We want to add a standard-size metal gear digital servo to the range, for people who build model cars, aircraft, boats and small robots. They strip cheap gears and won't pay premium prices, so this is a low-cost product and every cent counts. Plan on 100,000 a year. It should stall at 22 kg cm (2.16 N m) on 7.2 V, hold 0.7 N m for as long as asked, turn through 180 degrees and reach 375 degrees a second unloaded on 7.2 V. Assume a 20 mm horn pulling sideways at stall. Play at the horn should stay under about 1.5 degrees, because drivers feel it in the steering.

It has to drop into existing models. That means a 41 x 20.5 mm cut-out, four screws on a 48 x 10 mm pattern centred on the body, with the usual rubber mounts in 4.7 mm holes, and the output shaft on the centreline 10 mm from the lead end. Horns are the standard 25-tooth, 5.9 mm spline with an M3 screw. Keep it within 34 mm below the mounting face, 50 mm overall height and 65 g.

It runs from the receiver on 4.8 to 7.2 V through a JR-type three-way plug at 2.54 mm pitch, with 500 to 2,500 microsecond pulses. Never pull more than 4 A, and a jammed horn mustn't burn it out. It sits inside the model, so it needn't be waterproof. Processes and suppliers are up to you.

## Design

**What the motor and the ratio must do**

Stall torque and speed pull the gear ratio in opposite directions, so I start there. A brushed can motor 16 mm across and 17.5 mm long fits the body's width. It idles at 21,000 rpm on 7.2 V and stalls at 12.3 mN m and 3.8 A. A brushless motor would need a three-phase bridge, which is hard to justify in a cheap servo. To stay well clear of 4 A I cap the current at 3.5 A, which leaves 12.3 x 3.5 / 3.8 = 11.3 mN m.

With 0.9 for each of four meshes, 2.16 N m needs a ratio of at least 291. The speed of 375 degrees a second is 62.5 rpm, which allows at most 336. The target lies between those two.

Three meshes would be cheaper than four and lose less, but each would still need 6.4:1. On a nine-tooth pinion that is a 58-tooth wheel, 17.7 mm across even at module 0.3, and the gear room is only 17.4 mm wide. So there are four: 9:51, 11:49, 9:36 and 14:41, or 296:1. The horn gets 11.3 mN m x 296 x 0.66 = 2.2 N m.

**Fitting four meshes over a 16 mm motor**

The output axis is fixed 10 mm from the lead end. The motor stands upright at the other end, pinion up. Laid along the case it would need a crown gear, with end thrust and a depth to set. Upright, its 17.5 mm goes between the board and the gear deck.

The first three meshes have 9 mm centres and the last has 11 mm. Gears 1 and 3 share a centre pin. Gear 2 needs a pin of its own, and a 15 mm wheel in a 17.4 mm room can move barely 1.2 mm sideways, so this outer pin has to stand over the motor. I put it exactly on the motor's axis. A tower on the deck bridges the motor pinion and holds the pin's foot, and the second wheel carries its pinion on a raised cup that turns round the tower. Each pin's gears get 0.3 mm of end float.

**Teeth, from 8 N to 263 N**

At stall the last mesh carries 2.16 N m / 8.2 mm = 263 N. At least 3.5 mm of face is engaged, so with a form factor of about 0.35 the tooth root sees some 540 MPa. That rules out brass and calls for case-hardened steel. The third wheel carries about 115 N and the second about 31 N on a 1.3 mm face, and both are steel too. The first wheel sees only 8 N, so it is free-cutting brass. Whether the teeth survive a crash, which strips cheap gears, is to be tested.

The wheels and pinions are turned and hobbed from bar. Each pinion that carries a wheel has its teeth turned down at one end to a stub, which presses into a broached socket in that wheel. The teeth carry the torque, so the press can be light and hardly closes the bore. The output gear has a spline, a stop lug and a sensor pocket, and the lug would block a hob, so it is metal injection moulded, then tapped, hardened, ground at its seats and nickel-plated.

The pins are 2 mm hardened dowels. The centre pin works hardest: about 140 N at its lower end x 6 mm, over a section modulus of 0.79 mm³, is around 1.1 GPa. Only hardened steel, which yields at about 1.7 GPa or more, takes that. Its upper end presses on the roof with about 230 N, so brass bushes spread the load into the plastic.

**Holding the shaft against the horn**

A 20 mm horn at stall pulls with 108 N, 5.3 mm above the middle of the upper bearing. Plain bushes would stand the pressure, but they wear, and wear becomes play. I use two ball bearings of 6 x 12 x 3 mm, 9.3 mm apart between their middles. The lower one sits inside the gear's underside on a hollow post of the deck. Wholly below the teeth it would raise them by at least 1.3 mm. The upper one sits in the roof.

In the worst directions, the tooth force of 280 N and the horn's pull put about 270 N on the lower bearing and 72 + 170 = about 240 N on the upper one. Each is rated at 295 N static. A 6 x 10 x 3 mm bearing in the roof would allow a slimmer boss, but it is rated at 218 N and would be about 10% overloaded. The 12 mm ring's top edge rises into the boss, which is 14.4 mm across to leave 1.2 mm of wall. The boss ends 0.5 mm below the slim step round the shaft, so a flat horn that clears the step clears the boss too. At 3 mm wide this bearing comes without shields, so only the close hole round the shaft and the grease keep dust out of the upper one.

**Knowing the angle, and stopping**

A potentiometer hangs under the deck on the output axis. Its shaft rises through the hollow post into an acetal key pressed in the output gear, so it reads the horn's side of all the gear play. A magnetic sensor would need a second board, since the main board lies more than 20 mm below the gear.

The controller works within 90 degrees each way. Seven degrees further on, the gear's lug meets buttresses in the roof. These start 6.1 mm from the axis, so that the upper bearing can pass between them. Stall torque there gives about 300 N on 4.8 mm², or 63 MPa, and whether the stops hold is to be tested.

**Three mouldings and one set of screws**

The case is 30% glass-filled nylon, injection moulded in three pieces with walls of 1.1 to 1.2 mm. Machined aluminium would shed heat better but doesn't suit the price. The body is 20 x 40.5 mm at the lower seam and tapers with half a degree of draft. Lips locate the pieces, and six small pads on the upper lip take up its play, because roof and deck together set the gear centres. The pin and bearing seats are held to a 0.12 mm position zone.

Four 2 x 30 mm screws run from recesses in the cover through the middle case and form 4.3 mm of thread in the top case. The tabs are 2.5 mm thick, with a rib each and slotted holes for the rubber mounts.

**Board, lead and heat**

The board lies flat at the bottom, soldered to the motor's tags. It is to carry the controller, a 3.3 V regulator and an H-bridge with a current shunt, which aren't in the model yet. With friction left out, holding 0.7 N m takes 0.7 / 296 = 2.4 mN m at the motor, so 0.73 A and, in 1.9 ohm, 1 W. I estimate a 55 K rise in the winding. After 2 s at the 3.5 A cap the controller drops to 0.9 A rms, which is meant to protect a jammed motor and the plug's 3 A sockets. A rubber grommet in a notch at the lower seam grips the lead. The three sensor wires have enough slack to lift the board out.

**Building and opening it**

The lower bush, outer pin, potentiometer and motor go into the middle case first. Gear 1 tilts in under the tower, then come the centre pin, gear 2, the output gear and gear 3. The train is greased and the top case drops straight on. The wires are soldered, the board and grommet go in from below, and cover and screws close it. For service, the same four screws release all three case pieces, so the gears must be kept in place when the bottom is opened. Removing the board means unsoldering the motor.

**Against the brief**

- Stall torque of 2.16 N m: 2.2 N m calculated on 7.2 V. The margin is about 2% and rests on the mesh efficiency, so it is to be tested. It also takes a cold winding: 55 K warmer, that passes only 3.1 A and the horn gets about 2 N m, a miss that calls for a motor of lower resistance. On 6 V it falls to about 2 N m.
- 20 mm horn at stall: calculated at about 240 N on the upper bearing and 270 N on the lower, each rated at 295 N static. Meshes better than assumed would use up the lower one's 9%, so the current cap must be set by the measured stall torque.
- Holding 0.7 N m: to be tested. Without friction the current is 0.73 A, within the lasting 0.9 A, but pressing that hard against the gears' losses would take 1.1 A. If that is needed, the motor must be a stronger one.
- Speed: 426 degrees a second on 7.2 V, calculated from the motor's own idle speed. Drag in the gears will take some of the 14% margin, so it is to be tested. On 6 V the same sum gives 355.
- Travel: met, 180 degrees, with stops at 194. Whether the stops hold at stall is to be tested.
- Play under 1.5 degrees: estimated at 1.1, to be tested.
- Cut-out: met, with 0.5 mm to spare across and 0.4 mm along, over the sticker on the end wall, but the grommet stands 5.4 mm out and must go in first.
- Screw pattern, shaft position, spline, horn screw and plug: met, with 4.7 mm holes at 48 x 10 mm, the shaft 10 mm from the lead end, 25 teeth on 5.9 mm, M3, and JR at 2.54 mm.
- Depth and height: met, 30.5 mm below the tabs and 45.5 mm overall.
- Mass: estimated at 58 g, to be weighed.
- Supply and pulses: the board is meant for them, with the motor's current capped at 3.5 A, but its circuit has to be laid out first. Whether the cap acts fast enough when the motor reverses is to be tested.
- Jammed horn: to be tested. I estimate 120 °C in the winding, and the motor's maker must say whether it bears that.
- 100,000 a year: the processes suit it. Low cost: not costed, so every piece needs a quote before release.

The seams have no gaskets, which the brief allows. There is no brake, so the horn is held only while the servo is powered.

design.py (build123d, millimetres) builds the pieces and their assembly, and ends with product, the parts list, where each made piece names the folder of its shop programs. Its other words: bodies: what moves as one, the first standing still; joins: how the copies of a body hold; joints: a tree, each at 0 in the pose drawn; flexible: thin and springy; couples: gears, screws, belts and cables; cables: drawn only; order: each copy with the way it comes from, and how far; show: about six seconds of the product at work; in_place: wound, tied or threaded where it sits; yearly: how many are made in a year; spec: the ratings, loads, sizes and flows of such a product; turn: leaves its place by turning; drives: what moves each axis; tolerances: datums, sizes and fits that matter, by piece. Part 1 of 2:

FILE: design.py
"""Standard-size digital servo with metal gears: 22 kg cm, 180 degrees."""
from functools import cache
from math import acos, cos, degrees, pi, radians, sin, tan

from build123d import *


# ---- Case. Its three pieces share one datum: the middle of the bottom face, cable end at +y.
CASE_W, CASE_L, CORNER_R = 20, 40.5, 1.6  # at the lower seam; hooks, grommet first, into the standard 41 x 20.5 cut-out
DRAFT, SHUT_OFF = 0.5, 3
LOW_SEAM, HIGH_SEAM = 3, 27
WALL, TOP_WALL, FLOOR = 1.2, 1.1, 1.2
LIP, LIP_PLAY = 0.9, 0.1  # locating lips at both seams
SCREW_X, SCREW_Y = 7.5, 17.75

# ---- Top case
CROWN, ROOF_DROP, CEILING = 40.2, 0.5, 38.6
BEVEL_Z, BEVEL_ANGLE, BEVEL_R, ROOF_BLEND = 40, 43, 0.7, 0.6
BEVEL_SIDE, BEVEL_END, BEVEL_CORNER = 9.1, 19.2, (7.6, 17.9)  # the roof's barrel-shaped outline at BEVEL_Z
BOSS_STEPS = ((14.4, 41.5), (10.2, 42))  # diameter, height; the first leaves 1.2 of wall round the upper bearing
SHAFT_HOLE = 6.5
TAB_ROOT_W, TAB_W, TAB_L, TAB_Z, TAB_T, TAB_R = 19.4, 18.7, 54.5, 30.5, 2.5, 1.6
MOUNT_X, MOUNT_Y, MOUNT_D, MOUNT_SLOT = 10, 48, 4.7, 2.5  # standard servo pattern, 48 x 10, for rubber mounts
RIB_T, RIB_H = 0.9, 2.1
RECESS_W, RECESS_L, RECESS_Y, RECESS_DEPTH = 13.2, 11, -10.8, 0.15
LABEL_W, LABEL_L, LABEL_R, LABEL_SHIFT, FILM = 12.8, 9.6, 0.8, 0.5, 0.1
TOP_POST_R, PILOT_D, PILOT_END = 1.85, 1.7, 38.2
STOP_Z, STOP_FROM, STOP_L, STOP_CORE, STOP_CORE_D, WHEEL_3_ROOM = 34.1, 6.1, 4.6, (7.7, -4.2), 1.6, 7.8  # the two stops; the upper bearing passes between them

# ---- Bottom cover
COVER_W, COVER_L, COVER_FACE = 19.9, 40.3, (19.5, 39.7)  # at the seam, and at the bottom face
NOTCH_X, NOTCH_Y, NOTCH_R, NOTCH_DEPTH = 5.2, 15.4, 1.8, 1.3
STICKER_D, STICKER_Z = 8, 4.8

# ---- Gear train, 296:1. Module, pinion teeth, wheel teeth, profile shift (plus on the pinion, minus on the wheel), backlash (off the wheel)
MESH_1, MESH_2 = (0.3, 9, 51, 0.45, 0.06), (0.3, 11, 49, 0.45, 0.06)
MESH_3, MESH_4 = (0.4, 9, 36, 0.45, 0.04), (0.4, 14, 41, 0.5, 0.04)
PRESSURE_ANGLE = 20
OUTPUT_Y = 10.25
CENTRE_Y = OUTPUT_Y - MESH_4[0] * (MESH_4[1] + MESH_4[2]) / 2
MOTOR_Y = CENTRE_Y - MESH_1[0] * (MESH_1[1] + MESH_1[2]) / 2  # the outer pin stands on the motor's axis
PIN_D, CENTRE_PIN_L, OUTER_PIN_L = 2, 15, 10
BUSH_BORE, PINION_BORE = 2.01, 2.03  # reamed, being too small to hone; a pinion's bore closes a little when its wheel is pressed on
STUB_PRESS, PLASTIC_PRESS, PIN_PRESS, SLIP = 0.02, 0.04, 0.015, 0.01  # on the diameter; a stub's teeth key it into its wheel, so its press is light
EDGE, LEAD_IN, INSIDE_R = 0.15, 0.3, 0.4
# Each pin's gears have 0.3 of end float. Wherever they lie in it, wheels that pass over each other stay 0.3 apart.
# Pinions: height of the underside, length, then length and diameter of the toothed stub that carries the wheel
PINION_1, PINION_2, PINION_3 = (26.1, 3.8, 1.3, 3.4), (31.4, 5.2, 2.1, 3.9), (30, 6.7, 2.4, 5.8)
# Wheels: height of the underside, face width
WHEEL_1, WHEEL_2, WHEEL_3 = (26.2, 1.2), (28, 1.3), (34.3, 2.2)
HUB_D, HUB_BORE, HUB_H, HUB_DEPTH = 9.4, 7.2, 5.5, 3.5  # raised hub of wheel 2
MOTOR_PINION_Z, MOTOR_PINION_L, MOTOR_PINION_BORE = 25.4, 2.2, 1.485  # 0.015 tight on the shaft
# The centre pin's upper bush takes 230 N at stall: 72 MPa in its bore and 36 MPa in its seat.
BUSH_D, BUSH_L, BUSH_FLANGE_D, BUSH_FLANGE_T, BUSH_TOP_Z, BUSH_ROOM = 4.5, 2, 5.3, 0.3, 37.1, 2.1
CENTRE_PIN_Z, OUTER_PIN_Z = 23.9, 28.7  # where the pins stand

# ---- Output gear; heights from its underside
OUTPUT_Z, OUTPUT_H = 27.9, 17.6
OUTPUT_HUB_D, TEETH_FROM, TEETH_TO = 14, 1.7, 5.7
SHOULDER_D, JOURNAL_FROM, SPLINE_FROM, CORE_HOLE = 6.7, 9.1, 12.3, 1.5
SPLINE_TEETH, SPLINE_D, SPLINE_ROOT_D, SPLINE_LAND, SPLINE_CHAMFER = 25, 5.9, 5.2, 0.16, 0.4  # standard 25T horn spline
HORN_THREAD, HORN_THREAD_L, HORN_DRILL_D, HORN_DRILL_L = 3, 6, 2.5, 7.5  # M3 horn screw
UPPER_BEARING, LOWER_BEARING, END_PLAY = (6, 12, 3), (6, 12, 3), 0.2  # both MR126: bore, outside, width
RELIEF_D, RELIEF_H = 10, 0.3  # clears the lower bearing's inner ring
SLOT_W, SLOT_L, SLOT_R, SLOT_DEPTH = 3.2, 4.8, 1, 2.2  # takes the sensor coupler
COUPLER_SLOT_L, COUPLER_PRESS = 3.2, 0.03  # tight in the gear and on the potentiometer's flats
GATE_ROOM = (1.6, 4.4, 0.4)  # grooves across the pocket for the coupler's gate mark: width, span, radius
LUG_W, LUG_R, LUG_H = 2, 8.2, 2.8  # the stop lug on the gear's upper face
TRAVEL, STOP_ANGLE = 90, 97  # the controller's range, and the hard stops beyond it
UPPER_BEARING_Z = OUTPUT_Z + JOURNAL_FROM + END_PLAY

# ---- Deck and inside of the middle case
DECK_Z, DECK_T, DECK_LIP_Z, DECK_LIP_GAP = 25.7, 1.4, 27.9, 9
PAD_L, PAD_YS = 2, (OUTPUT_Y, -14)  # pads on the lip that take up its play
POST_D, POST_HOLE, SEAT_BAR_W = 4.7, 2.7, 3.6
TOWER_D, TOWER_Z, TOWER_FRONT, TUNNEL_D, TUNNEL_Z, GEAR_ROOM = 6.6, 31.3, 2.2, 3.9, 27.9, 8.1
SPIGOT_FOOT_D, SPIGOT_BORE = 7.6, 3.3
POCKET_D, POCKET_WALL, POCKET_Z, POCKET_OPEN = 16.4, 1, 11, 3.5
LEDGE_X, LEDGES = 7.7, ((-14.5, 3), (3, 0.9))  # place and width of those over the board's edges

# ---- Bought units
MOTOR_D, MOTOR_L, MOTOR_Z, MOTOR_SHAFT_D = 16, 17.5, 22.8, 1.5
MOTOR_NOSE_D, MOTOR_NOSE_H, ARMATURE_D, ARMATURE_FROM, ARMATURE_L = 5, 1.2, 11, 4, 10
MOTOR_SCREW_X, MOTOR_SCREW_D, MOTOR_SCREW_L, MOTOR_THREAD_L, MOTOR_TAG_X, MOTOR_TAG = 5.5, 1.6, 5, 3, 6, (0.4, 1.3)
POT_D, POT_H, POT_Z, POT_NOSE_D, POT_NOSE_H, POT_SCREW_X = 12, 4, 20.3, 5, 2, 5.7
POT_KEY_W, POT_KEY_R, POT_KEY_H = 1.4, 3.6, 1.2
POT_SHAFT_D, POT_FLATS, POT_FLAT_Z, POT_TIP_Z = 3, 1.6, 30.8, 33.1
POT_LUGS, POT_LUG_L = [(-2.5, -3.5), (0, -3.5), (2.5, -3.5)], 1.5  # 3.3 V, wiper, ground
SCREW_D, SCREW_PITCH, HEAD_D, HEAD_H, CASE_SCREW_L, POT_SCREW_L = 2, 0.64, 3.4, 1.25, 30, 8

# ---- Board
BOARD_W, BOARD_FROM, BOARD_TO, BOARD_T, BOARD_Z, BOARD_CORNER_R = 17, -16, 14.5, 1, 3.6, 2.9
BOSS_HOLE, TAG_HOLE, LEAD_HOLE, SENSOR_HOLE = 5.8, 1.7, 1, 0.7  # the first clears the motor's rear boss
LEAD_PADS = [(x, 12.2) for x in (-2.4, 0, 2.4)]  # ground, supply, signal
SENSOR_PADS = [(x, 8.6) for x in (-6.8, -5, -3.2)]  # 3.3 V, wiper, ground

# ---- Grommet, lead and plug
WIRE_D, LEAD_Z = 1.3, 4.7
SENSOR_WIRE_D, SENSOR_LOOP = 0.8, 9.2
NECK_W, NECK_H, NECK_L, GROMMET_R = 6, 3.4, 1.5, 0.9
OUTER_COLLAR, COLLAR_T = (7, 4.1), 0.9
INNER_COLLAR = (7.6, 4.6)
NOSE_ROOT, NOSE_TIP, NOSE_L = (6.4, 3.6), (5.2, 2.6), 4.2
GROOVE_W, GROOVE_DEPTH, GROOVE_FROM, GROOVE_TO = 0.3, 0.15, 1.3, 3.6  # along each narrow side of the nose
LEAD_GRIP = 0.2  # the channel is this much under the lead
PLUG_W, PLUG_L, PLUG_T, PLUG_PITCH, PLUG_BACK = 7.9, 14, 2.6, 2.54, 4.5  # JR servo plug for 0.64 mm pins at 2.54
SOCKET_W, SOCKET_FROM, SOCKET_TO, PLUG_PIN = 1.7, 2, 13.2, 0.7
PLUG_AT = Location((-4.1, 36.7, 11.4), (-18, -25, 26))
COIL_SWING, COIL_TILT, COIL_FROM, COIL_OUT, COIL_Z = 30, 14, 28, 25, 19.3
FAR_LOOP, NEAR_LOOP, WAIST, LAYER = (9.2, 0.1, 5.85), (-10.3, 1, 4.35), (-1, 4.6, -6.1), 1.35  # centre and outer radius; place, top, bottom
TIE_D, TIE_PITCH, TIE_BEND = 1.6, 1.9, 1.8

UP = (Align.CENTER, Align.CENTER, Align.MIN)
DOWN = (Align.CENTER, Align.CENTER, Align.MAX)
SCREW_PLACES = [(sx * SCREW_X, sy * SCREW_Y) for sy in (1, -1) for sx in (1, -1)]
SLOPE = tan(radians(DRAFT))
SEAM_INSET = (HIGH_SEAM - LOW_SEAM) * SLOPE  # how far the middle case has drawn in at the upper seam
TOP_INSET = SEAM_INSET + TOP_WALL  # inside of the top case at the seam


# ---------------------------------------------------------------- shared features
def level(z):
    return Plane.XY.offset(z)


def case_outline(z, inset):
    """The case's rounded rectangle at a height, drawn in from its size at the lower seam."""
    with BuildSketch(level(z)) as outline:
        RectangleRounded(CASE_W - 2 * inset, CASE_L - 2 * inset, max(CORNER_R - inset, 0.5))
    return outline.sketch


def round_boss(x, y, z0, z1, d, draft=DRAFT):
    """A drafted boss or hole: d across at z0, narrowing toward z1."""
    far = d / 2 - abs(z1 - z0) * tan(radians(draft))
    return Solid.make_cone(d / 2, far, abs(z1 - z0), Plane((x, y, z0), x_dir=(1, 0, 0), z_dir=(0, 0, z1 - z0)))


def turned(points, y=0):
    """A half section, given as (diameter, z), revolved about an upright axis."""
    section = Face(Wire.make_polygon([(d / 2, y, z) for d, z in points]))
    return Solid.revolve(section, 360, Axis((0, y, 0), (0, 0, 1)))


def rounded_slot(z, length, width, radius, flare=0):
    """A rounded rectangle at a height, opened by flare all round."""
    with BuildSketch(level(z)) as outline:
        RectangleRounded(length + 2 * flare, width + 2 * flare, radius + flare)
    return outline.sketch


def seat(y, z0, z1, d, lead_in=LEAD_IN):
    """A straight blind seat with a lead-in at its mouth z0."""
    return turned([(0, z0), (d + lead_in * 1.2, z0), (d, z0 + (lead_in if z1 > z0 else -lead_in)), (d, z1), (0, z1)], y)


# ---------------------------------------------------------------- gear teeth
def tip_d(module, teeth, shift):
    return module * (teeth + 2 + 2 * shift)


def root_d(module, teeth, shift):
    return module * (teeth - 2.5 + 2 * shift)


def pinion_of(mesh):
    return mesh[0], mesh[1], mesh[3]


def wheel_of(mesh):
    return mesh[0], mesh[2], -mesh[3]


def backlash_of(mesh):
    return mesh[4]


def half_tooth(r, module, teeth, shift, backlash=0):
    """Half the angle that an involute tooth takes up at radius r."""
    a = radians(PRESSURE_ANGLE)
    at = acos(min(module * teeth / 2 * cos(a) / r, 1))
    return (pi / 2 + 2 * shift * tan(a) - backlash / module) / teeth + tan(a) - a - tan(at) + at


def polar(r, a):
    return r * cos(a), r * sin(a)


def gear_outline(module, teeth, shift, backlash=0):
    """Spur teeth, the first on +x, drawn a little past the blank. Each involute is an arc, without the hob's root fillet"""
    root, tip = root_d(module, teeth, shift) / 2, tip_d(module, teeth, shift + 0.02) / 2
    foot = max(root, module * teeth / 2 * cos(radians(PRESSURE_ANGLE)))
    flank = [(r, half_tooth(r, module, teeth, shift, backlash)) for r in (foot, (foot + tip) / 2, tip)]
    pitch, wide, land = 2 * pi / teeth, flank[0][1], flank[2][1]
    edges = []
    for a in (k * pitch for k in range(teeth)):
        for side in (-1, 1):
            edges.append(Edge.make_three_point_arc(*[polar(r, a + side * h) for r, h in flank]))
            if foot > root:
                edges.append(Edge.make_line(polar(root, a + side * wide), polar(foot, a + side * wide)))
        edges.append(Edge.make_line(polar(tip, a - land), polar(tip, a + land)))
        edges.append(Edge.make_three_point_arc(*[polar(root, a + h) for h in (wide, pitch / 2, pitch - wide)]))
    return Face(Wire(edges))


def tooth_gaps(z, gear, backlash=0):
    """The sketch that cuts the teeth into a turned blank."""
    with BuildSketch(level(z)) as gaps:
        Circle(tip_d(*gear) / 2 + 1)
        add(gear_outline(*gear, backlash), mode=Mode.SUBTRACT)
    return gaps.sketch


def stub_pilot(mesh):
    """The drilled hole of a wheel before it is broached."""
    return round(root_d(*pinion_of(mesh)) + 0.15, 1)


def stub_socket(mesh, pinion):
    """The broached hole that takes a pinion's stub: a slip fit on the flanks, and tight on the round tooth tips."""
    with BuildSketch() as socket:
        add(gear_outline(*pinion_of(mesh), -SLIP))
        Circle((pinion[3] - STUB_PRESS) / 2, mode=Mode.INTERSECT)
        Circle(stub_pilot(mesh) / 2 + 0.06)
    return socket.sketch


def meshed(turn, teeth, other_teeth, toward):
    """The angle of a gear that meshes with one which stands at turn and sees it in the direction toward."""
    return (toward + 180 + ((toward - turn) * teeth / 360 + 0.5) * 360 / other_teeth) % (360 / other_teeth)


TURN_3 = meshed(0, MESH_4[2], MESH_4[1], -90)
TURN_2 = meshed(TURN_3, MESH_3[2], MESH_3[1], -90)
TURN_1 = meshed(TURN_2, MESH_2[2], MESH_2[1], 90)
TURN_MOTOR = meshed(TURN_1, MESH_1[2], MESH_1[1], -90)


# ---------------------------------------------------------------- case
def bevel_outline(z, inset):
    """The roof's barrel-shaped outline at a height on the bevel."""
    grow = (BEVEL_Z - z) * tan(radians(BEVEL_ANGLE)) - inset
    x, y = BEVEL_CORNER[0] + 0.9 * grow, BEVEL_CORNER[1] + 0.7 * grow
    with BuildSketch(level(z)) as outline:
        with BuildLine():
            for s in (1, -1):
                ThreePointArc((s * x, -y), (s * (BEVEL_SIDE + grow), 0), (s * x, y))
                ThreePointArc((-x, s * y), (0, s * (BEVEL_END + grow)), (x, s * y))
        make_face()
        fillet(outline.vertices(), BEVEL_R)
    return outline.sketch


def roof_z(y):
    return CROWN - ROOF_DROP * (y / BEVEL_END) ** 2


RECESS_AT = Location((0, RECESS_Y, roof_z(RECESS_Y) - RECESS_DEPTH), (degrees(2 * ROOF_DROP * -RECESS_Y / BEVEL_END**2), 0, 0))


def top_room(top, wall, rounded=False):
    """The room under the roof, a wall's thickness inside the skin."""
    with BuildPart() as room:
        extrude(case_outline(HIGH_SEAM, SEAM_INSET + wall), top - HIGH_SEAM, taper=DRAFT)
        loft([bevel_outline(z, 1.4 * wall) for z in (HIGH_SEAM - 1, top + 0.2)], mode=Mode.INTERSECT)
        if rounded:
            fillet(room.edges().group_by(Axis.Z)[-1], INSIDE_R)
    return room.part


def top_posts():
    """The four corner posts that take the case screws."""
    size = 6
    with BuildPart() as posts:
        with BuildSketch(level(HIGH_SEAM)):
            with GridLocations(2 * (SCREW_X - TOP_POST_R) + size, 2 * (SCREW_Y - TOP_POST_R) + size, 2, 2):
                RectangleRounded(size, size, TOP_POST_R)
        extrude(amount=CROWN - HIGH_SEAM, taper=-DRAFT)
        add(top_room(CEILING + 0.3, TOP_WALL - 0.3), mode=Mode.INTERSECT)
        add([round_boss(x, y, HIGH_SEAM, PILOT_END, PILOT_D + 0.05) for x, y in SCREW_PLACES], mode=Mode.SUBTRACT)
    return posts.part


def top_stops():
    """Two cored buttresses that the output gear's lug meets; each takes 300 N, 63 MPa on its face, if the motor runs into it."""
    with BuildPart() as stops:
        with BuildSketch(level(STOP_Z)):
            with Locations(Location((0, OUTPUT_Y), 90 - STOP_ANGLE) * Location((STOP_FROM, -LUG_W / 2))):
                RectangleRounded(CASE_W / 2 - STOP_FROM, STOP_L, 0.2, align=(Align.MIN, Align.MAX))
        extrude(amount=CROWN - STOP_Z, taper=-DRAFT)
        add(round_boss(0, CENTRE_Y, STOP_Z, CROWN, 2 * WHEEL_3_ROOM), mode=Mode.SUBTRACT)
        add(round_boss(STOP_CORE[0], OUTPUT_Y + STOP_CORE[1], STOP_Z, CEILING - 0.4, STOP_CORE_D), mode=Mode.SUBTRACT)
        add(top_room(CEILING + 0.3, TOP_WALL - 0.3), mode=Mode.INTERSECT)
        mirror(about=Plane.YZ)
    return stops.part


def mounting_tabs():
    """Both tabs as one plate with four slotted holes, its upper edges blended."""
    top = TAB_Z + TAB_T
    with BuildPart() as tabs:
        with BuildSketch(level(TAB_Z)) as plate:
            half = [(TAB_W / 2, -TAB_L / 2), (TAB_ROOT_W / 2, -SCREW_Y), (TAB_ROOT_W / 2, SCREW_Y), (TAB_W / 2, TAB_L / 2)]
            Polygon(*half, *[(-x, -y) for x, y in half], align=None)
            ends = plate.vertices().group_by(Axis.Y)
            fillet(ends[0] + ends[-1], TAB_R)
        extrude(amount=TAB_T, taper=1)
        add([round_boss(sx * MOUNT_X / 2, sy * MOUNT_Y / 2, top, TAB_Z, MOUNT_D) for sx in (1, -1) for sy in (1, -1)], mode=Mode.SUBTRACT)
        fillet(tabs.edges().group_by(Axis.Z)[-1], EDGE)
        with BuildSketch(level(top).reverse()):
            with GridLocations(MOUNT_X, TAB_L, 2, 2):
                Rectangle(MOUNT_SLOT, TAB_L - MOUNT_Y)
        extrude(amount=TAB_T, taper=DRAFT, mode=Mode.SUBTRACT)
    return tabs.part


@cache
def make_top_case():
    tab_top, widest = TAB_Z + TAB_T, SEAM_INSET - (TAB_Z - HIGH_SEAM) * SLOPE
    with BuildPart() as case:
        # Walls, drafted both ways from the tabs' underside, under the arched and bevelled roof
        extrude(case_outline(TAB_Z, widest), CROWN + 1 - TAB_Z, taper=DRAFT)
        with BuildSketch(Plane.YZ):
            with BuildLine():
                arch = ThreePointArc(*[(y, roof_z(y)) for y in (-CASE_L / 2, 0, CASE_L / 2)])
                Polyline(arch @ 1, (CASE_L / 2, HIGH_SEAM), (-CASE_L / 2, HIGH_SEAM), arch @ 0)
            make_face()
        extrude(amount=CASE_W, both=True, mode=Mode.INTERSECT)
        loft([bevel_outline(z, 0) for z in (HIGH_SEAM, CROWN + 0.5)], mode=Mode.INTERSECT)
        fillet(case.faces().sort_by(Axis.Z)[-1].edges(), ROOF_BLEND)
        with BuildSketch(level(TAB_Z).reverse()):
            add(case_outline(0, widest))
        extrude(amount=TAB_Z - HIGH_SEAM, taper=DRAFT)
        # Mounting tabs with a rib each
        add(mounting_tabs())
        with BuildSketch(Plane.YZ):
            for s in (1, -1):
                root = s * (CASE_L / 2 - 0.5)
                Polygon(*[(root, tab_top), (s * (TAB_L / 2 - 0.3), tab_top), (root, tab_top + RIB_H)][::s], align=None)
        extrude(amount=RIB_T / 2, both=True)
        # Two steps round the shaft, and the label's recess
        for d, z in BOSS_STEPS:
            add(round_boss(0, OUTPUT_Y, CEILING, z, d + 0.1, 1))
            fillet(case.edges().filter_by(GeomType.CIRCLE).group_by(Axis.Z)[-1], EDGE)
        with BuildSketch(Plane(RECESS_AT)):
            RectangleRounded(RECESS_W, RECESS_L, LABEL_R)
        extrude(amount=1, mode=Mode.SUBTRACT)
        # Gear room with screw posts, stops, bearing seat and bush seats
        add(top_room(CEILING, TOP_WALL, rounded=True), mode=Mode.SUBTRACT)
        add(top_posts())
        add(top_stops())
        mouth, floor, d = UPPER_BEARING_Z, UPPER_BEARING_Z + UPPER_BEARING[2], UPPER_BEARING[1] - PLASTIC_PRESS
        add(round_boss(0, OUTPUT_Y, CEILING + 0.2, mouth, UPPER_BEARING[1] + 2.5, 1))
        with Locations((0, CENTRE_Y + BUSH_D / 2 + 1.4, mouth)):  # web to the centre bush's boss, which stands too close for mould steel between
            Box(4, 2, CEILING + 0.2 - mouth, align=UP)
        add(seat(OUTPUT_Y, mouth, floor, d), mode=Mode.SUBTRACT)
        add(round_boss(0, OUTPUT_Y, floor, floor + 0.2, d - 1.2, 10), mode=Mode.SUBTRACT)
        add(round_boss(0, OUTPUT_Y, floor, BOSS_STEPS[1][1], SHAFT_HOLE + 0.05, 1), mode=Mode.SUBTRACT)
        for y in (CENTRE_Y, MOTOR_Y):
            add(round_boss(0, y, CEILING + 0.2, BUSH_TOP_Z, BUSH_D + 2.6, 1))
            add(seat(y, BUSH_TOP_Z, BUSH_TOP_Z + BUSH_ROOM, BUSH_D - PLASTIC_PRESS), mode=Mode.SUBTRACT)
    return case.part


def tower(foot):
    """The flat-fronted tower of the outer pin, from the height foot up."""
    grow = (DECK_Z - foot) * tan(radians(SHUT_OFF))
    with BuildPart() as solid:
        with BuildSketch(level(foot)):
            with Locations((0, MOTOR_Y + TOWER_FRONT + grow)):
                Rectangle(2 * TOWER_D, 2 * TOWER_D, align=(Align.CENTER, Align.MAX))
        extrude(amount=TOWER_Z - foot, taper=SHUT_OFF)
        add(round_boss(0, MOTOR_Y, foot, TOWER_Z, TOWER_D + 2 * grow, SHUT_OFF), mode=Mode.INTERSECT)
    return solid.part


def pinion_tunnel():
    """The room round the motor pinion, open toward gear 1 and down through the deck."""
    with BuildPart() as tunnel:
        add(tower(MOTOR_Z))
        add(round_boss(0, CENTRE_Y, MOTOR_Z, TUNNEL_Z, 2 * GEAR_ROOM + 0.1), mode=Mode.INTERSECT)
        add(round_boss(0, MOTOR_Y, MOTOR_Z, TUNNEL_Z, TUNNEL_D + 0.1))
    return tunnel.part


def grommet_notch():
    """The notch in the cable end, open to the lower seam."""
    with BuildPart() as notch:
        with BuildSketch(Plane.XZ.offset(-CASE_L / 2 + WALL + 0.5)) as section:
            with Locations((0, LOW_SEAM)):
                Trapezoid(NECK_W, NECK_H, 90 - SHUT_OFF, align=(Align.CENTER, Align.MIN))
            fillet(section.vertices().group_by(Axis.Y)[-1], GROMMET_R)
        extrude(amount=-WALL - 2)
    return notch.part


def middle_ribs():
    """What stands in the middle case's room: motor pocket, corner posts, ledges for the board, seats under the deck."""
    under, ledge_z = DECK_Z - DECK_T, BOARD_Z + BOARD_T + 0.2
    with BuildPart() as ribs:
        add(round_boss(0, MOTOR_Y, under, POCKET_Z, POCKET_D + 2 * POCKET_WALL))
        with Locations((0, MOTOR_Y + POCKET_OPEN + 1, POCKET_Z)):
            Box(CASE_W, 2 * POCKET_D, under - POCKET_Z, align=(Align.CENTER, Align.MAX, Align.MIN), mode=Mode.SUBTRACT)
        with BuildSketch(level(POCKET_Z)):
            with Locations((0, MOTOR_Y + POCKET_OPEN + 1)):
                Rectangle(CASE_W, 2)
        extrude(amount=under - POCKET_Z, taper=-DRAFT)
        add(round_boss(0, MOTOR_Y, POCKET_Z, under, POCKET_D), mode=Mode.SUBTRACT)
        size = 6
        with BuildSketch(level(LOW_SEAM)):
            with GridLocations(2 * SCREW_X - POST_D + size, 2 * SCREW_Y - POST_D + size, 2, 2):
                RectangleRounded(size, size, POST_D / 2)
        extrude(amount=under - LOW_SEAM, taper=-DRAFT)
        with BuildSketch(level(ledge_z)):
            for y, width in LEDGES:
                with Locations((LEDGE_X + 1, y), (-LEDGE_X - 1, y)):
                    Rectangle(2, width)
        extrude(amount=under - ledge_z, taper=-DRAFT)
        for x, y, z in ((MOTOR_SCREW_X, MOTOR_Y, MOTOR_Z), (POT_SCREW_X, OUTPUT_Y, POT_Z)):
            with BuildSketch(level(z)):
                with Locations((0, y)):
                    SlotCenterToCenter(2 * x, SEAT_BAR_W)
            extrude(amount=under - z, taper=-1)
        add(round_boss(0, MOTOR_Y, under, MOTOR_Z, MOTOR_NOSE_D + 3.6, 1))
        add(round_boss(0, CENTRE_Y, under, MOTOR_Z, BUSH_D + 2.6, 1))
        add(round_boss(0, OUTPUT_Y, under, POT_Z, POT_NOSE_D + 2.6, 1))
        extrude(case_outline(LOW_SEAM, WALL / 2), under - LOW_SEAM, taper=DRAFT, mode=Mode.INTERSECT)
    return ribs.part


def bearing_spigot():
    """The hollow boss that carries the lower bearing, on a flared foot; cut back where gear 1 passes."""
    d, top = LOWER_BEARING[0] - 2 * SLIP, OUTPUT_Z + LOWER_BEARING[2]
    with BuildPart() as spigot:
        add(turned([(0, DECK_Z), (SPIGOT_FOOT_D + 2 * INSIDE_R, DECK_Z), (SPIGOT_FOOT_D, OUTPUT_Z), (d, OUTPUT_Z), (d, top - LEAD_IN), (d - LEAD_IN, top), (0, top)], OUTPUT_Y))
        add(round_boss(0, CENTRE_Y, top, DECK_Z, 2 * GEAR_ROOM + 0.1), mode=Mode.SUBTRACT)
    return spigot.part


def lip_pads():
    """Six pads on the lip that touch the top case's walls and so set its seats over the deck's."""
    with BuildPart() as pads:
        extrude(case_outline(HIGH_SEAM, TOP_INSET), DECK_LIP_Z - HIGH_SEAM, taper=1)
        chamfer(pads.edges().group_by(Axis.Z)[-1], LEAD_IN)
        with BuildSketch(level(HIGH_SEAM)):
            Rectangle(PAD_L, CASE_L)
            with Locations(*[(0, y) for y in PAD_YS]):
                Rectangle(CASE_W, PAD_L)
        extrude(amount=DECK_LIP_Z - HIGH_SEAM, mode=Mode.INTERSECT)
    return pads.part


@cache
def make_middle_case():
    under, lip_inset = DECK_Z - DECK_T, TOP_INSET + LIP_PLAY
    with BuildPart() as case:
        extrude(case_outline(LOW_SEAM, 0), HIGH_SEAM - LOW_SEAM, taper=DRAFT)
        # Lip that locates the top case, round the sunk gear deck and broken at the posts and where gear 1 passes
        extrude(case_outline(HIGH_SEAM, lip_inset), DECK_LIP_Z - HIGH_SEAM, taper=1)
        chamfer(case.edges().group_by(Axis.Z)[-1], LEAD_IN)
        add(lip_pads())
        with Locations((0, 0, HIGH_SEAM)):
            with GridLocations(2 * SCREW_X, 2 * SCREW_Y, 2, 2):
                Box(POST_D - 0.4, POST_D - 0.4, DECK_T, align=UP, mode=Mode.SUBTRACT)
        with BuildSketch(level(DECK_Z)):
            add(case_outline(0, lip_inset + LIP))
            with GridLocations(2 * SCREW_X + 2, 2 * SCREW_Y + 2, 2, 2):
                RectangleRounded(POST_D + 1.6, POST_D + 1.6, POST_D / 4, mode=Mode.SUBTRACT)
            with Locations((0, CENTRE_Y)):
                Rectangle(CASE_W - 2 * lip_inset + 0.1, DECK_LIP_GAP)
        extrude(amount=DECK_LIP_Z - DECK_Z, mode=Mode.SUBTRACT)
        add(round_boss(0, MOTOR_Y, DECK_LIP_Z, DECK_LIP_Z - LEAD_IN, tip_d(*wheel_of(MESH_2)) + 2 * INSIDE_R), mode=Mode.SUBTRACT)
        # Room for motor and board
        extrude(case_outline(LOW_SEAM, WALL), under - LOW_SEAM, taper=DRAFT, mode=Mode.SUBTRACT)
        fillet(case.edges().filter_by_position(Axis.Z, under - 0.01, under + 0.01), INSIDE_R)
        add(middle_ribs())
        # On the deck: the tower that bridges the motor pinion, and the lower bearing's spigot
        add(tower(DECK_Z))
        add(bearing_spigot())
        # Seats and holes
        add(pinion_tunnel(), mode=Mode.SUBTRACT)
        add(grommet_notch(), mode=Mode.SUBTRACT)
        add(seat(MOTOR_Y, MOTOR_Z, MOTOR_Z + MOTOR_NOSE_H + 0.2, MOTOR_NOSE_D + 0.04), mode=Mode.SUBTRACT)
        add(seat(OUTPUT_Y, POT_Z, POT_Z + POT_NOSE_H + 0.2, POT_NOSE_D + 0.1), mode=Mode.SUBTRACT)
        with Locations((0, OUTPUT_Y, POT_Z)):
            Box(POT_KEY_W + 0.3, POT_KEY_R + 1, POT_KEY_H + 0.2, align=(Align.CENTER, Align.MIN, Align.MIN), mode=Mode.SUBTRACT)
        add(round_boss(0, OUTPUT_Y, POT_Z, TOWER_Z, SPIGOT_BORE + 0.05), mode=Mode.SUBTRACT)
        add(seat(CENTRE_Y, DECK_Z, DECK_Z - BUSH_ROOM, BUSH_D - PLASTIC_PRESS), mode=Mode.SUBTRACT)
        add(round_boss(0, CENTRE_Y, DECK_Z - BUSH_ROOM, CENTRE_PIN_Z, PIN_D - 0.4, 10))
        add(seat(MOTOR_Y, TOWER_Z, OUTER_PIN_Z, PIN_D - PIN_PRESS), mode=Mode.SUBTRACT)
        for s in (1, -1):
            add(round_boss(s * MOTOR_SCREW_X, MOTOR_Y, MOTOR_Z, DECK_Z, MOTOR_SCREW_D + 0.35, 1), mode=Mode.SUBTRACT)
            add(round_boss(s * POT_SCREW_X, OUTPUT_Y, POT_Z, under + 0.5, PILOT_D + 0.03), mode=Mode.SUBTRACT)
        add([round_boss(x, y, LOW_SEAM, HIGH_SEAM, POST_HOLE) for x, y in SCREW_PLACES], mode=Mode.SUBTRACT)
    return case.part


@cache
def make_bottom_cover():
    inset, size = WALL + LIP_PLAY, 8
    with BuildPart() as cover:
        loft([rounded_slot(0, *COVER_FACE, CORNER_R), rounded_slot(LOW_SEAM, COVER_W, COVER_L, CORNER_R)])
        fillet(cover.edges().group_by(Axis.Z)[0], EDGE)
        # Corner recesses for the screw heads
        with BuildSketch(level(NOTCH_DEPTH).reverse()):
            with GridLocations(2 * NOTCH_X + size, 2 * NOTCH_Y + size, 2, 2):
                RectangleRounded(size, size, NOTCH_R)
        extrude(amount=NOTCH_DEPTH, taper=-2, mode=Mode.SUBTRACT)
        # Lip that locates in the middle case and carries the board, and the hollow inside it
        with BuildSketch(level(LOW_SEAM)):
            add(case_outline(0, inset))
            with GridLocations(2 * NOTCH_X + size - 0.6, 2 * NOTCH_Y + size - 0.6, 2, 2):
                Rectangle(size, size, mode=Mode.SUBTRACT)
        extrude(amount=BOARD_Z - LOW_SEAM, taper=SHUT_OFF)
        with BuildSketch(level(FLOOR)):
            add(case_outline(0, inset + LIP))
            with GridLocations(2 * (NOTCH_X - FLOOR) + size, 2 * (NOTCH_Y - FLOOR) + size, 2, 2):
                RectangleRounded(size, size, NOTCH_R, mode=Mode.SUBTRACT)
            with Locations((0, CASE_L / 2 - WALL - 2)):
                Rectangle(2 * (NOTCH_X - FLOOR), 4)
        extrude(amount=BOARD_Z - FLOOR, taper=-1, mode=Mode.SUBTRACT)
        fillet(cover.edges().filter_by_position(Axis.Z, FLOOR - 0.01, FLOOR + 0.01), INSIDE_R)
        add([round_boss(x, y, LOW_SEAM, NOTCH_DEPTH, SCREW_D + 0.3, 1) for x, y in SCREW_PLACES], mode=Mode.SUBTRACT)
    return cover.part


@cache
def make_grommet():
    """Strain relief along +z; z = 0 is the inside of the case wall."""
    nose_z = NECK_L + COLLAR_T
    with BuildPart() as grommet:
        for z, size in ((-COLLAR_T, INNER_COLLAR), (NECK_L, OUTER_COLLAR)):
            extrude(rounded_slot(z, *size, GROMMET_R), COLLAR_T)
        with BuildSketch():
            RectangleRounded(NECK_W, NECK_H, GROMMET_R)
        extrude(amount=NECK_L)
        for z, size in ((nose_z, NOSE_ROOT), (nose_z + NOSE_L, NOSE_TIP)):
            with BuildSketch(level(z)):
                RectangleRounded(*size, GROMMET_R)
        loft()
        with BuildSketch(Plane.XZ):
            floor = [((NOSE_ROOT[0] + (NOSE_TIP[0] - NOSE_ROOT[0]) * z / NOSE_L) / 2 - GROOVE_DEPTH, nose_z + z) for z in (GROOVE_TO, GROOVE_FROM)]
            Polygon(*floor, *[(x + 1, z) for x, z in floor[::-1]], align=None)
            mirror(about=Plane.YZ)
        extrude(amount=GROOVE_W / 2, both=True, mode=Mode.SUBTRACT)
        with BuildSketch(level(-COLLAR_T)):
            SlotOverall(3 * WIRE_D - LEAD_GRIP, WIRE_D - LEAD_GRIP)
        extrude(amount=COLLAR_T + nose_z + NOSE_L, mode=Mode.SUBTRACT)
    return grommet.part


@cache
def make_label():
    with BuildPart() as label:
        with BuildSketch():
            RectangleRounded(LABEL_W, LABEL_L, LABEL_R)
        extrude(amount=FILM)
    return label.part


@cache
def make_sticker():
    with BuildPart() as sticker:
        Cylinder(STICKER_D / 2, FILM, align=UP)
    return sticker.part


# ---------------------------------------------------------------- gear train
def output_blank(stock=0):
    """The output gear before its thread is cut, with stock in both bearing seats."""
    gear = wheel_of(MESH_4)
    recess, depth, journal = LOWER_BEARING[1] - SLIP - stock, LOWER_BEARING[2], UPPER_BEARING[0] - SLIP + stock
    with BuildPart() as output:
        add(turned([
            (0, depth + RELIEF_H), (RELIEF_D, depth + RELIEF_H), (RELIEF_D, depth), (recess, depth), (recess, LEAD_IN), (LOWER_BEARING[1] + LEAD_IN, 0),
            (OUTPUT_HUB_D, 0), (OUTPUT_HUB_D, TEETH_FROM), (tip_d(*gear), TEETH_FROM), (tip_d(*gear), TEETH_TO),
            (SHOULDER_D + 2 * LEAD_IN, TEETH_TO), (SHOULDER_D, TEETH_TO + LEAD_IN), (SHOULDER_D, JOURNAL_FROM),
            (journal, JOURNAL_FROM), (journal, SPLINE_FROM - LEAD_IN), (SPLINE_D + 0.04, SPLINE_FROM),
            (SPLINE_D, OUTPUT_H - SPLINE_CHAMFER), (SPLINE_D - 2 * SPLINE_CHAMFER, OUTPUT_H), (0, OUTPUT_H)]))
        extrude(tooth_gaps(TEETH_FROM, gear, backlash_of(MESH_4)), TEETH_TO - TEETH_FROM, mode=Mode.SUBTRACT)
        # Vee grooves of the spline
        with BuildSketch(level(SPLINE_FROM)):
            deep, mouth = (SPLINE_D - SPLINE_ROOT_D) / 2, pi * SPLINE_D / SPLINE_TEETH - SPLINE_LAND
            with PolarLocations(SPLINE_ROOT_D / 2, SPLINE_TEETH):
                Polygon((0, -SPLINE_LAND / 2), (deep + 0.03, -mouth / 2), (deep + 0.1, 0), (deep + 0.03, mouth / 2), (0, SPLINE_LAND / 2), align=None)
        extrude(amount=OUTPUT_H - SPLINE_FROM, taper=-DRAFT / 2, mode=Mode.SUBTRACT)
        # Stop lug, over teeth that never come into mesh
        with BuildSketch(level(TEETH_TO)):
            RectangleRounded(LUG_W, LUG_R, 0.2, align=(Align.CENTER, Align.MIN))
        extrude(amount=LUG_H, taper=DRAFT)
        # Pocket for the sensor coupler with its lead-in, and the shaft's cored middle
        mouth = depth + RELIEF_H
        extrude(rounded_slot(mouth, SLOT_L, SLOT_W, SLOT_R), SLOT_DEPTH, mode=Mode.SUBTRACT)
        extrude(rounded_slot(mouth, SLOT_L, SLOT_W, SLOT_R, EDGE), LEAD_IN, taper=30, mode=Mode.SUBTRACT)
        extrude(rounded_slot(mouth, *GATE_ROOM), SLOT_DEPTH, mode=Mode.SUBTRACT)
        add(round_boss(0, 0, mouth, OUTPUT_H - HORN_DRILL_L + 0.4, CORE_HOLE), mode=Mode.SUBTRACT)
    return output.part


@cache
def make_output_gear():
    thread_end, drill_end = OUTPUT_H - HORN_THREAD_L, OUTPUT_H - HORN_DRILL_L
    with BuildPart() as output:
        add(output_blank())
        # Countersunk thread for the horn screw
        add(turned([(0, OUTPUT_H), (HORN_THREAD + 2 * EDGE, OUTPUT_H), (HORN_THREAD, OUTPUT_H - EDGE), (HORN_THREAD, thread_end), (HORN_DRILL_D, thread_end),
                    (HORN_DRILL_D, drill_end), (0, drill_end - HORN_DRILL_D / 2 * tan(radians(20)))]), mode=Mode.SUBTRACT)
    return output.part


@cache
def make_coupler():
    """Rigid acetal key between the gear's pocket and the potentiometer's flats; its slot has a funnel at each end, so it fits either way up."""
    slot = (COUPLER_SLOT_L, POT_FLATS - COUPLER_PRESS, 0.2)
    with BuildPart() as coupler:
        extrude(rounded_slot(0, SLOT_L + COUPLER_PRESS, SLOT_W + COUPLER_PRESS, SLOT_R), SLOT_DEPTH)
        extrude(rounded_slot(0, *slot), SLOT_DEPTH, mode=Mode.SUBTRACT)
        chamfer([edge for end in coupler.faces().filter_by(Axis.Z) for edge in end.inner_wires()[0].edges()], LEAD_IN)
    return coupler.part


def stub_pinion(mesh, pinion, stub_on_top=False):
    """A pinion with its teeth turned down at one end to a stub that keys it into its wheel."""
    gear, (_, length, stub_l, stub_d) = pinion_of(mesh), pinion
    section = [(PINION_BORE, EDGE), (PINION_BORE + 2 * EDGE, 0), (stub_d - 2 * EDGE, 0), (stub_d, EDGE), (stub_d, stub_l), (tip_d(*gear), stub_l), (tip_d(*gear), length),
               (PINION_BORE + 2 * EDGE, length), (PINION_BORE, length - EDGE)]
    with BuildPart() as part:
        add(turned([(d, length - z if stub_on_top else z) for d, z in section]))
        extrude(tooth_gaps(0, gear), length, mode=Mode.SUBTRACT)
    return part.part


@cache
def make_pinion_1():
    return stub_pinion(MESH_2, PINION_1)


@cache
def make_pinion_2():
    return stub_pinion(MESH_3, PINION_2)


@cache
def make_pinion_3():
    return stub_pinion(MESH_4, PINION_3, stub_on_top=True)


def keyed_wheel(mesh, face, socket, hub=False):
    """A wheel with a broached hole for its pinion's stub; with hub, on a raised cup that clears the tower."""
    gear = wheel_of(mesh)
    with BuildPart() as wheel:
        Cylinder(tip_d(*gear) / 2, face, align=UP)
        extrude(tooth_gaps(0, gear, backlash_of(mesh)), face, mode=Mode.SUBTRACT)
        if hub:
            Cylinder(HUB_D / 2, HUB_H, align=UP)
            chamfer(wheel.edges().group_by(Axis.Z)[-1], LEAD_IN)
            Cylinder(HUB_BORE / 2, HUB_DEPTH, align=UP, mode=Mode.SUBTRACT)
        extrude(socket, HUB_H, dir=(0, 0, 1), mode=Mode.SUBTRACT)
    return wheel.part


@cache
def make_wheel_1():
    return keyed_wheel(MESH_1, WHEEL_1[1], stub_socket(MESH_2, PINION_1))


@cache
def make_wheel_2():
    return keyed_wheel(MESH_2, WHEEL_2[1], stub_socket(MESH_3, PINION_2), hub=True)


@cache
def make_wheel_3():
    return keyed_wheel(MESH_3, WHEEL_3[1], stub_socket(MESH_4, PINION_3))


@cache
def make_motor_pinion():
    gear = pinion_of(MESH_1)
    with BuildPart() as pinion:
        Cylinder(tip_d(*gear) / 2, MOTOR_PINION_L, align=UP)
        extrude(tooth_gaps(0, gear), MOTOR_PINION_L, mode=Mode.SUBTRACT)
        Hole(MOTOR_PINION_BORE / 2)
    return pinion.part


@cache
def make_pin_bush():
    """Flange above z = 0, shank below. The shank is knurled to bite in its seat, and drawn plain"""
    with BuildPart() as bush:
        add(turned([(BUSH_BORE, -BUSH_L), (BUSH_D - 2 * EDGE, -BUSH_L), (BUSH_D, -BUSH_L + LEAD_IN), (BUSH_D, 0), (BUSH_FLANGE_D, 0),
                    (BUSH_FLANGE_D, BUSH_FLANGE_T), (BUSH_BORE + 2 * LEAD_IN, BUSH_FLANGE_T), (BUSH_BORE, BUSH_FLANGE_T - LEAD_IN)]))
    return bush.part


# ---------------------------------------------------------------- board
@cache
def make_board():
    with BuildPart() as board:
        with BuildSketch():
            with Locations((0, (BOARD_FROM + BOARD_TO) / 2)):
                Rectangle(BOARD_W, BOARD_TO - BOARD_FROM)
            with Locations(*SCREW_PLACES[2:]):
                Circle(BOARD_CORNER_R, mode=Mode.SUBTRACT)
            for places, d in (([(0, MOTOR_Y)], BOSS_HOLE), ([(s * MOTOR_TAG_X, MOTOR_Y) for s in (1, -1)], TAG_HOLE), (LEAD_PADS, LEAD_HOLE), (SENSOR_PADS, SENSOR_HOLE)):
                with Locations(*places):
                    Circle(d / 2, mode=Mode.SUBTRACT)
        extrude(amount=BOARD_T)
    return board.part


# ---------------------------------------------------------------- bought parts
@cache
def make_motor():
    """z = 0 is the mounting face. Can, magnets and brush cap are one solid"""
    with BuildPart() as motor:
        Cylinder(MOTOR_D / 2, MOTOR_L, align=DOWN)
        fillet(motor.edges().filter_by(GeomType.CIRCLE), 0.5)
        with Locations((0, 0, MOTOR_NOSE_H)):
            Cylinder(MOTOR_NOSE_D / 2, MOTOR_L + 2 * MOTOR_NOSE_H, align=DOWN)
        with Locations((0, 0, -MOTOR_L)):
            with GridLocations(2 * MOTOR_TAG_X, 0, 2, 1):
                Box(*MOTOR_TAG, MOTOR_Z - MOTOR_L - BOARD_Z + 1, align=DOWN)
        chamfer(motor.edges().group_by(Axis.Z)[0].filter_by(Axis.X), LEAD_IN)
        with GridLocations(2 * MOTOR_SCREW_X, 0, 2, 1):
            Cylinder(MOTOR_SCREW_D / 2, MOTOR_THREAD_L, align=DOWN, mode=Mode.SUBTRACT)
        with Locations((0, 0, 0.2 - ARMATURE_FROM)):
            Cylinder(ARMATURE_D / 2 + 0.2, ARMATURE_L + 0.4, align=DOWN, mode=Mode.SUBTRACT)
        Hole(MOTOR_SHAFT_D / 2 + 0.015)
    return motor.part


@cache
def make_motor_rotor():
    tip = MOTOR_PINION_Z + MOTOR_PINION_L - MOTOR_Z
    with BuildPart() as rotor:
        with Locations((0, 0, tip)):
            Cylinder(MOTOR_SHAFT_D / 2, tip + MOTOR_L + 1, align=DOWN)
        chamfer(rotor.edges().group_by(Axis.Z)[-1], EDGE)
        with Locations((0, 0, -ARMATURE_FROM)):
            Cylinder(ARMATURE_D / 2, ARMATURE_L, align=DOWN)
    return rotor.part


@cache
def make_potentiometer():
    """z = 0 is the mounting face; the two screws pass through notches in its rim, and a key on its nose lets it seat one way only."""
    with BuildPart() as pot:
        Cylinder(POT_D / 2, POT_H, align=DOWN)
        Cylinder(POT_NOSE_D / 2, POT_NOSE_H, align=UP)
        Box(POT_KEY_W, POT_KEY_R, POT_KEY_H, align=(Align.CENTER, Align.MIN, Align.MIN))
        with GridLocations(2 * POT_SCREW_X, 0, 2, 1):
            Hole(SCREW_D / 2 + 0.1)
        with Locations(*[(x, y, -POT_H) for x, y in POT_LUGS]):
            Box(1, 0.3, POT_LUG_L, align=DOWN)
        with Locations((0, 0, 1 - POT_H)):
            Cylinder(POT_SHAFT_D / 2 + 0.02, POT_H + POT_NOSE_H, align=UP, mode=Mode.SUBTRACT)
    return pot.part


@cache
def make_potentiometer_shaft():
    with BuildPart() as shaft:
        with Locations((0, 0, 1.05 - POT_H)):
            Cylinder(POT_SHAFT_D / 2, POT_TIP_Z - POT_Z + POT_H - 1.05, align=UP)
        with Locations((0, 0, POT_FLAT_Z - POT_Z)):
            with GridLocations(0, POT_FLATS + POT_SHAFT_D, 1, 2):
                Box(POT_SHAFT_D, POT_SHAFT_D, POT_TIP_Z - POT_FLAT_Z, align=UP, mode=Mode.SUBTRACT)
        chamfer(shaft.edges().group_by(Axis.Z)[-1], LEAD_IN)
    return shaft.part


def inner_ring_d(bore, outside):
    return bore + 0.28 * (outside - bore)


@cache
def make_inner_ring(bore, outside, width):
    with BuildPart() as ring:
        Cylinder(inner_ring_d(bore, outside) / 2, width, align=UP)
        Hole(bore / 2)
        chamfer(ring.edges().filter_by(GeomType.CIRCLE), 0.08)
    return ring.part


@cache
def make_outer_ring(bore, outside, width):
    """One solid with its balls, cage and any shields"""
    inside, land, sunk = inner_ring_d(bore, outside) + 0.06, outside - (outside - bore) / 4, 0.15
    with BuildPart() as ring:
        add(turned([(inside, sunk), (land, sunk), (land, 0), (outside - 0.2, 0), (outside, 0.1), (outside, width - 0.1), (outside - 0.2, width),
                    (land, width), (land, width - sunk), (inside, width - sunk)]))
    return ring.part


@cache
def make_pin(d, length):
    with BuildPart() as pin:
        Cylinder(d / 2, length, align=UP)
        chamfer(pin.edges().filter_by(GeomType.CIRCLE), 0.2)
    return pin.part


@cache
def make_screw(d, length, head_d=HEAD_D, head_h=HEAD_H):
    """Cross-recess pan head; z = 0 is under the head."""
    with BuildPart() as screw:
        Cylinder(head_d / 2, head_h, align=UP)
        fillet(screw.edges().group_by(Axis.Z)[-1], head_h / 2)
        Cylinder(d / 2, length, align=DOWN)
        chamfer(screw.edges().group_by(Axis.Z)[0], 0.2)
        with BuildSketch(Plane.XZ, Plane.YZ):
            Polygon((-0.3, 0.2), (0.3, 0.2), (0.32 * head_d, head_h), (-0.32 * head_d, head_h), align=None)
        extrude(amount=0.22, both=True, mode=Mode.SUBTRACT)
    return screw.part


@cache
def make_plug_housing():
    """The wires enter at y = 0 and the pins at -y; the three latches face +z."""
    with BuildPart() as plug:
        Box(PLUG_W, PLUG_L, PLUG_T, align=(Align.CENTER, Align.MAX, Align.CENTER))
        # Two chamfers key it against a reversed fit
        with BuildSketch(Plane.XZ.offset(PLUG_BACK)):
            with Locations(*[(s * PLUG_W / 2, -PLUG_T / 2) for s in (1, -1)]):
                RegularPolygon(0.7, 4)
        extrude(amount=PLUG_L, mode=Mode.SUBTRACT)
        with GridLocations(PLUG_PITCH, 0, 3, 1):
            Box(SOCKET_W, SOCKET_TO, SOCKET_W, align=(Align.CENTER, Align.MAX, Align.CENTER), mode=Mode.SUBTRACT)
            Box(1, 2 * PLUG_L, 1, mode=Mode.SUBTRACT)
            with Locations((0, -7.6, PLUG_T / 2)):
                Box(SOCKET_W, 1.2, PLUG_T / 2, mode=Mode.SUBTRACT)
            with Locations(*[(s * (SOCKET_W / 2 - 0.1), -5.3, PLUG_T / 2) for s in (1, -1)]):
                Box(0.2, 3.4, PLUG_T / 2, mode=Mode.SUBTRACT)
    return plug.part


@cache
def make_plug_socket():
    with BuildPart() as socket:
        with BuildSketch(Plane.XZ.offset(SOCKET_FROM)):
            Rectangle(SOCKET_W, SOCKET_W)
            Rectangle(PLUG_PIN, PLUG_PIN, mode=Mode.SUBTRACT)
        extrude(amount=SOCKET_TO - SOCKET_FROM)
    return socket.part

@cache
def make_twist_tie():
    """Wound round the coil's waist: x along the coil, y up, z across the ribbon."""
    clear = (WIRE_D + TIE_D) / 2
    top, bottom, side = WAIST[1] + clear, WAIST[2] - clear, WIRE_D + clear
    corners = [(1, bottom, -side), (1, bottom, side), (0.5, top, side), (0, top, -side)]
    wound = [(WAIST[0] + TIE_PITCH * (step - turn), y, z) for turn in (0, 1) for step, y, z in corners]
    with BuildPart() as tie:
        with BuildLine() as wire:
            FilletPolyline((WAIST[0] + 1.6 * TIE_PITCH, 1, -side), *wound, (WAIST[0] - TIE_PITCH, bottom + 3, -side), radius=TIE_BEND)
        path = wire.wire()
        with BuildSketch(Plane(path @ 0, z_dir=path % 0)):
            Circle(TIE_D / 2)
        sweep()
    return tie.part


# ---------------------------------------------------------------- wiring
COIL_WAY = Vector(-sin(radians(COIL_SWING)), cos(radians(COIL_SWING)), 0)
COIL = Plane(Vector(0, COIL_FROM, COIL_Z) + COIL_WAY * COIL_OUT, x_dir=COIL_WAY * cos(radians(COIL_TILT)) + Vector(0, 0, sin(radians(COIL_TILT))),
             z_dir=COIL_WAY.cross(Vector(0, 0, 1)))


def coil_turns():
    """The middle wire in the coil's plane, as (place, heading): wound inward, across the waist and out again."""
    def loop(centre, layer, side, rising):
        x, y, r = centre[0], centre[1], centre[2] - layer * LAYER
        return [((x, y - rising * r), (side, 0)), ((x + side * r, y), (0, rising)), ((x, y + rising * r), (-side, 0))]

    def top(layer, way):
        return [((WAIST[0], WAIST[1] - layer * LAYER), (way, 0))]

    def bottom(layer, way):
        return [((WAIST[0], WAIST[2] + layer * LAYER), (way, 0))]

    return [((-16.8, -8.4), (1, 0.15)), *bottom(0, 1), *loop(FAR_LOOP, 0, 1, 1), *top(0, -1), *loop(NEAR_LOOP, 0, -1, -1), *bottom(2, 1), *loop(FAR_LOOP, 2, 1, 1),
            *top(2, -1), *loop(NEAR_LOOP, 1, -1, 1), *top(1, 1), *loop(FAR_LOOP, 1, 1, -1), *bottom(1, -1), ((-9, -5.3), (-1, 0))]


def lead_wire(k, colour):
    """Wire k (-1, 0, 1) from its pad through the grommet and the coil to its socket. The ribbon is three wires, which end on their holes"""
    wall, plug = CASE_L / 2 - WALL, Plane(PLUG_AT)
    on_board = BOARD_Z + BOARD_T + WIRE_D / 2
    way = [((*LEAD_PADS[k + 1], on_board), (0, 1, 0)), ((k * (WIRE_D + 0.6), BOARD_TO, on_board), (-0.25 * k, 1, 0))]
    way += [((k * WIRE_D, y, LEAD_Z), (0, 1, 0)) for y in (wall - COLLAR_T, wall + NECK_L + COLLAR_T + NOSE_L)]
    way += [(COIL.from_local_coords((*at, k * WIRE_D)), (COIL.x_dir * u + COIL.y_dir * v).normalized()) for at, (u, v) in coil_turns()]
    way += [(plug.from_local_coords((k * PLUG_PITCH, y, 0)), -plug.y_dir) for y in (0, -SOCKET_FROM)]
    return {"d": WIRE_D, "finish": f"{colour} plastic", "through": [["case", list(at), list(heading)] for at, heading in way]}


def sensor_wire(k, colour):
    """From its lug to its pad in a loop, whose slack lets the board be lifted out of the case"""
    (x, y), (pad_x, pad_y), top, foot = POT_LUGS[k], SENSOR_PADS[k], POT_Z - POT_H - POT_LUG_L, BOARD_Z + BOARD_T
    r, far = (top - foot) / 4, pad_y + SENSOR_LOOP
    way = [((x, OUTPUT_Y + y, top), (0, 0, -1)), ((x, OUTPUT_Y + y + r, top - r), (0, 1, 0)), ((x, far - r, top - r), (0, 1, 0)), ((x - 1, far, top - 2 * r), (0, 0, -1)),
           ((x - 2, far - r, foot + r), (0, -1, 0)), ((pad_x, pad_y + r, foot + r), (0, -1, 0)), ((pad_x, pad_y, foot), (0, 0, -1))]
    return {"d": SENSOR_WIRE_D, "finish": f"{colour} plastic", "through": [["case", list(at), list(heading)] for at, heading in way]}


if __name__ == "__main__":
    OVER = (180, 0, 0)
    assembly = Compound(children=[
        Location() * make_middle_case(),  # Middle case-1
        Location() * make_top_case(),  # Top case-1
        Location() * make_bottom_cover(),  # Bottom cover-1
        *[Location((x, y, NOTCH_DEPTH), OVER) * make_screw(SCREW_D, CASE_SCREW_L) for x, y in SCREW_PLACES],  # Case screw
        Location((0, OUTPUT_Y, OUTPUT_Z)) * make_output_gear(),  # Output gear-1
        Location((0, OUTPUT_Y, OUTPUT_Z + LOWER_BEARING[2] + RELIEF_H + SLOT_DEPTH), OVER) * make_coupler(),  # Sensor coupler-1
        Location((0, OUTPUT_Y, UPPER_BEARING_Z)) * make_inner_ring(*UPPER_BEARING),  # Upper bearing inner ring-1
        Location((0, OUTPUT_Y, UPPER_BEARING_Z)) * make_outer_ring(*UPPER_BEARING),  # Upper bearing outer ring-1
        Location((0, OUTPUT_Y, OUTPUT_Z)) * make_inner_ring(*LOWER_BEARING),  # Lower bearing inner ring-1
        Location((0, OUTPUT_Y, OUTPUT_Z)) * make_outer_ring(*LOWER_BEARING),  # Lower bearing outer ring-1
        Location((0, CENTRE_Y, WHEEL_1[0]), TURN_1) * make_wheel_1(),  # First wheel-1
        Location((0, CENTRE_Y, PINION_1[0]), TURN_1) * make_pinion_1(),  # First pinion-1
        Location((0, MOTOR_Y, WHEEL_2[0]), TURN_2) * make_wheel_2(),  # Second wheel-1
        Location((0, MOTOR_Y, PINION_2[0]), TURN_2) * make_pinion_2(),  # Second pinion-1
        Location((0, CENTRE_Y, WHEEL_3[0]), TURN_3) * make_wheel_3(),  # Third wheel-1
        Location((0, CENTRE_Y, PINION_3[0]), TURN_3) * make_pinion_3(),  # Third pinion-1
        Location((0, CENTRE_Y, CENTRE_PIN_Z)) * make_pin(PIN_D, CENTRE_PIN_L),  # Centre pin-1
        Location((0, MOTOR_Y, OUTER_PIN_Z)) * make_pin(PIN_D, OUTER_PIN_L),  # Outer pin-1
        Location((0, CENTRE_Y, DECK_Z)) * make_pin_bush(),  # Pin bush-1
        *[Location((0, y, BUSH_TOP_Z), OVER) * make_pin_bush() for y in (CENTRE_Y, MOTOR_Y)],  # Pin bush
        Location((0, MOTOR_Y, MOTOR_Z)) * make_motor(),  # Motor-1
        Location((0, MOTOR_Y, MOTOR_Z)) * make_motor_rotor(),  # Motor rotor-1
        Location((0, MOTOR_Y, MOTOR_PINION_Z), TURN_MOTOR) * make_motor_pinion(),  # Motor pinion-1
        *[Location((s * MOTOR_SCREW_X, MOTOR_Y, DECK_Z)) * make_screw(MOTOR_SCREW_D, MOTOR_SCREW_L, 3.2, 1.3) for s in (1, -1)],  # Motor screw
        Location((0, OUTPUT_Y, POT_Z)) * make_potentiometer(),  # Potentiometer-1
        Location((0, OUTPUT_Y, POT_Z)) * make_potentiometer_shaft(),  # Potentiometer shaft-1
        *[Location((s * POT_SCREW_X, OUTPUT_Y, POT_Z - POT_H), OVER) * make_screw(SCREW_D, POT_SCREW_L) for s in (1, -1)],  # Potentiometer screw
        Location((0, 0, BOARD_Z)) * make_board(),  # Board-1
        Location((0, CASE_L / 2 - WALL, LEAD_Z), (-90, 0, 0)) * make_grommet(),  # Grommet-1
        PLUG_AT * make_plug_housing(),  # Plug housing-1
        *[PLUG_AT * Location((k * PLUG_PITCH, 0, 0)) * make_plug_socket() for k in (-1, 0, 1)],  # Plug socket
        Location(COIL) * make_twist_tie(),  # Twist tie-1
        RECESS_AT * Location((0, LABEL_SHIFT, 0)) * make_label(),  # Label-1
        Location((0, (STICKER_Z - LOW_SEAM) * SLOPE - CASE_L / 2, STICKER_Z), (90 - DRAFT, 0, 0)) * make_sticker(),  # Travel sticker-1
    ])

CASE_PLASTIC = {"material": "PA6-GF30", "finish": "#46494d plastic"}
GEAR_STEEL = {"material": "case-hardening steel 16MnCr5", "finish": "steel"}
BRASS = {"material": "brass C360", "finish": "brass"}
MOTOR = "brushed DC motor 16 x 17.5, 7.2 V, 21000 rpm, 3.8 A and 12.3 mN m at stall, with suppression varistor"
POT = "servo potentiometer 5k, 220 degrees, 12 mm"
PLUG = "JR servo plug, 3 way, 2.54 mm, with crimped 3 A sockets"
ABOVE, BELOW = [0, 0, 1], [0, 0, -1]


def forming_screw(length):
    return {"bought": f"thread-forming screw for plastics 2 x {length}, cross recess pan head", "material": "steel", "finish": "nickel",
            "threads": [{"male": True, "d": SCREW_D, "pitch": -SCREW_PITCH, "from": [0, 0, 0], "to": [0, 0, -length]}]}


def bearing(name, size, grams):
    return {"bought": f"ball bearing {name} {size[0]} x {size[1]} x {size[2]}", "material": "bearing steel 100Cr6", "finish": "steel", "grams": grams}


def dowel(d, length):
    return {"bought": f"hardened and ground dowel pin {d} x {length}", "material": "bearing steel 100Cr6", "finish": "steel"}
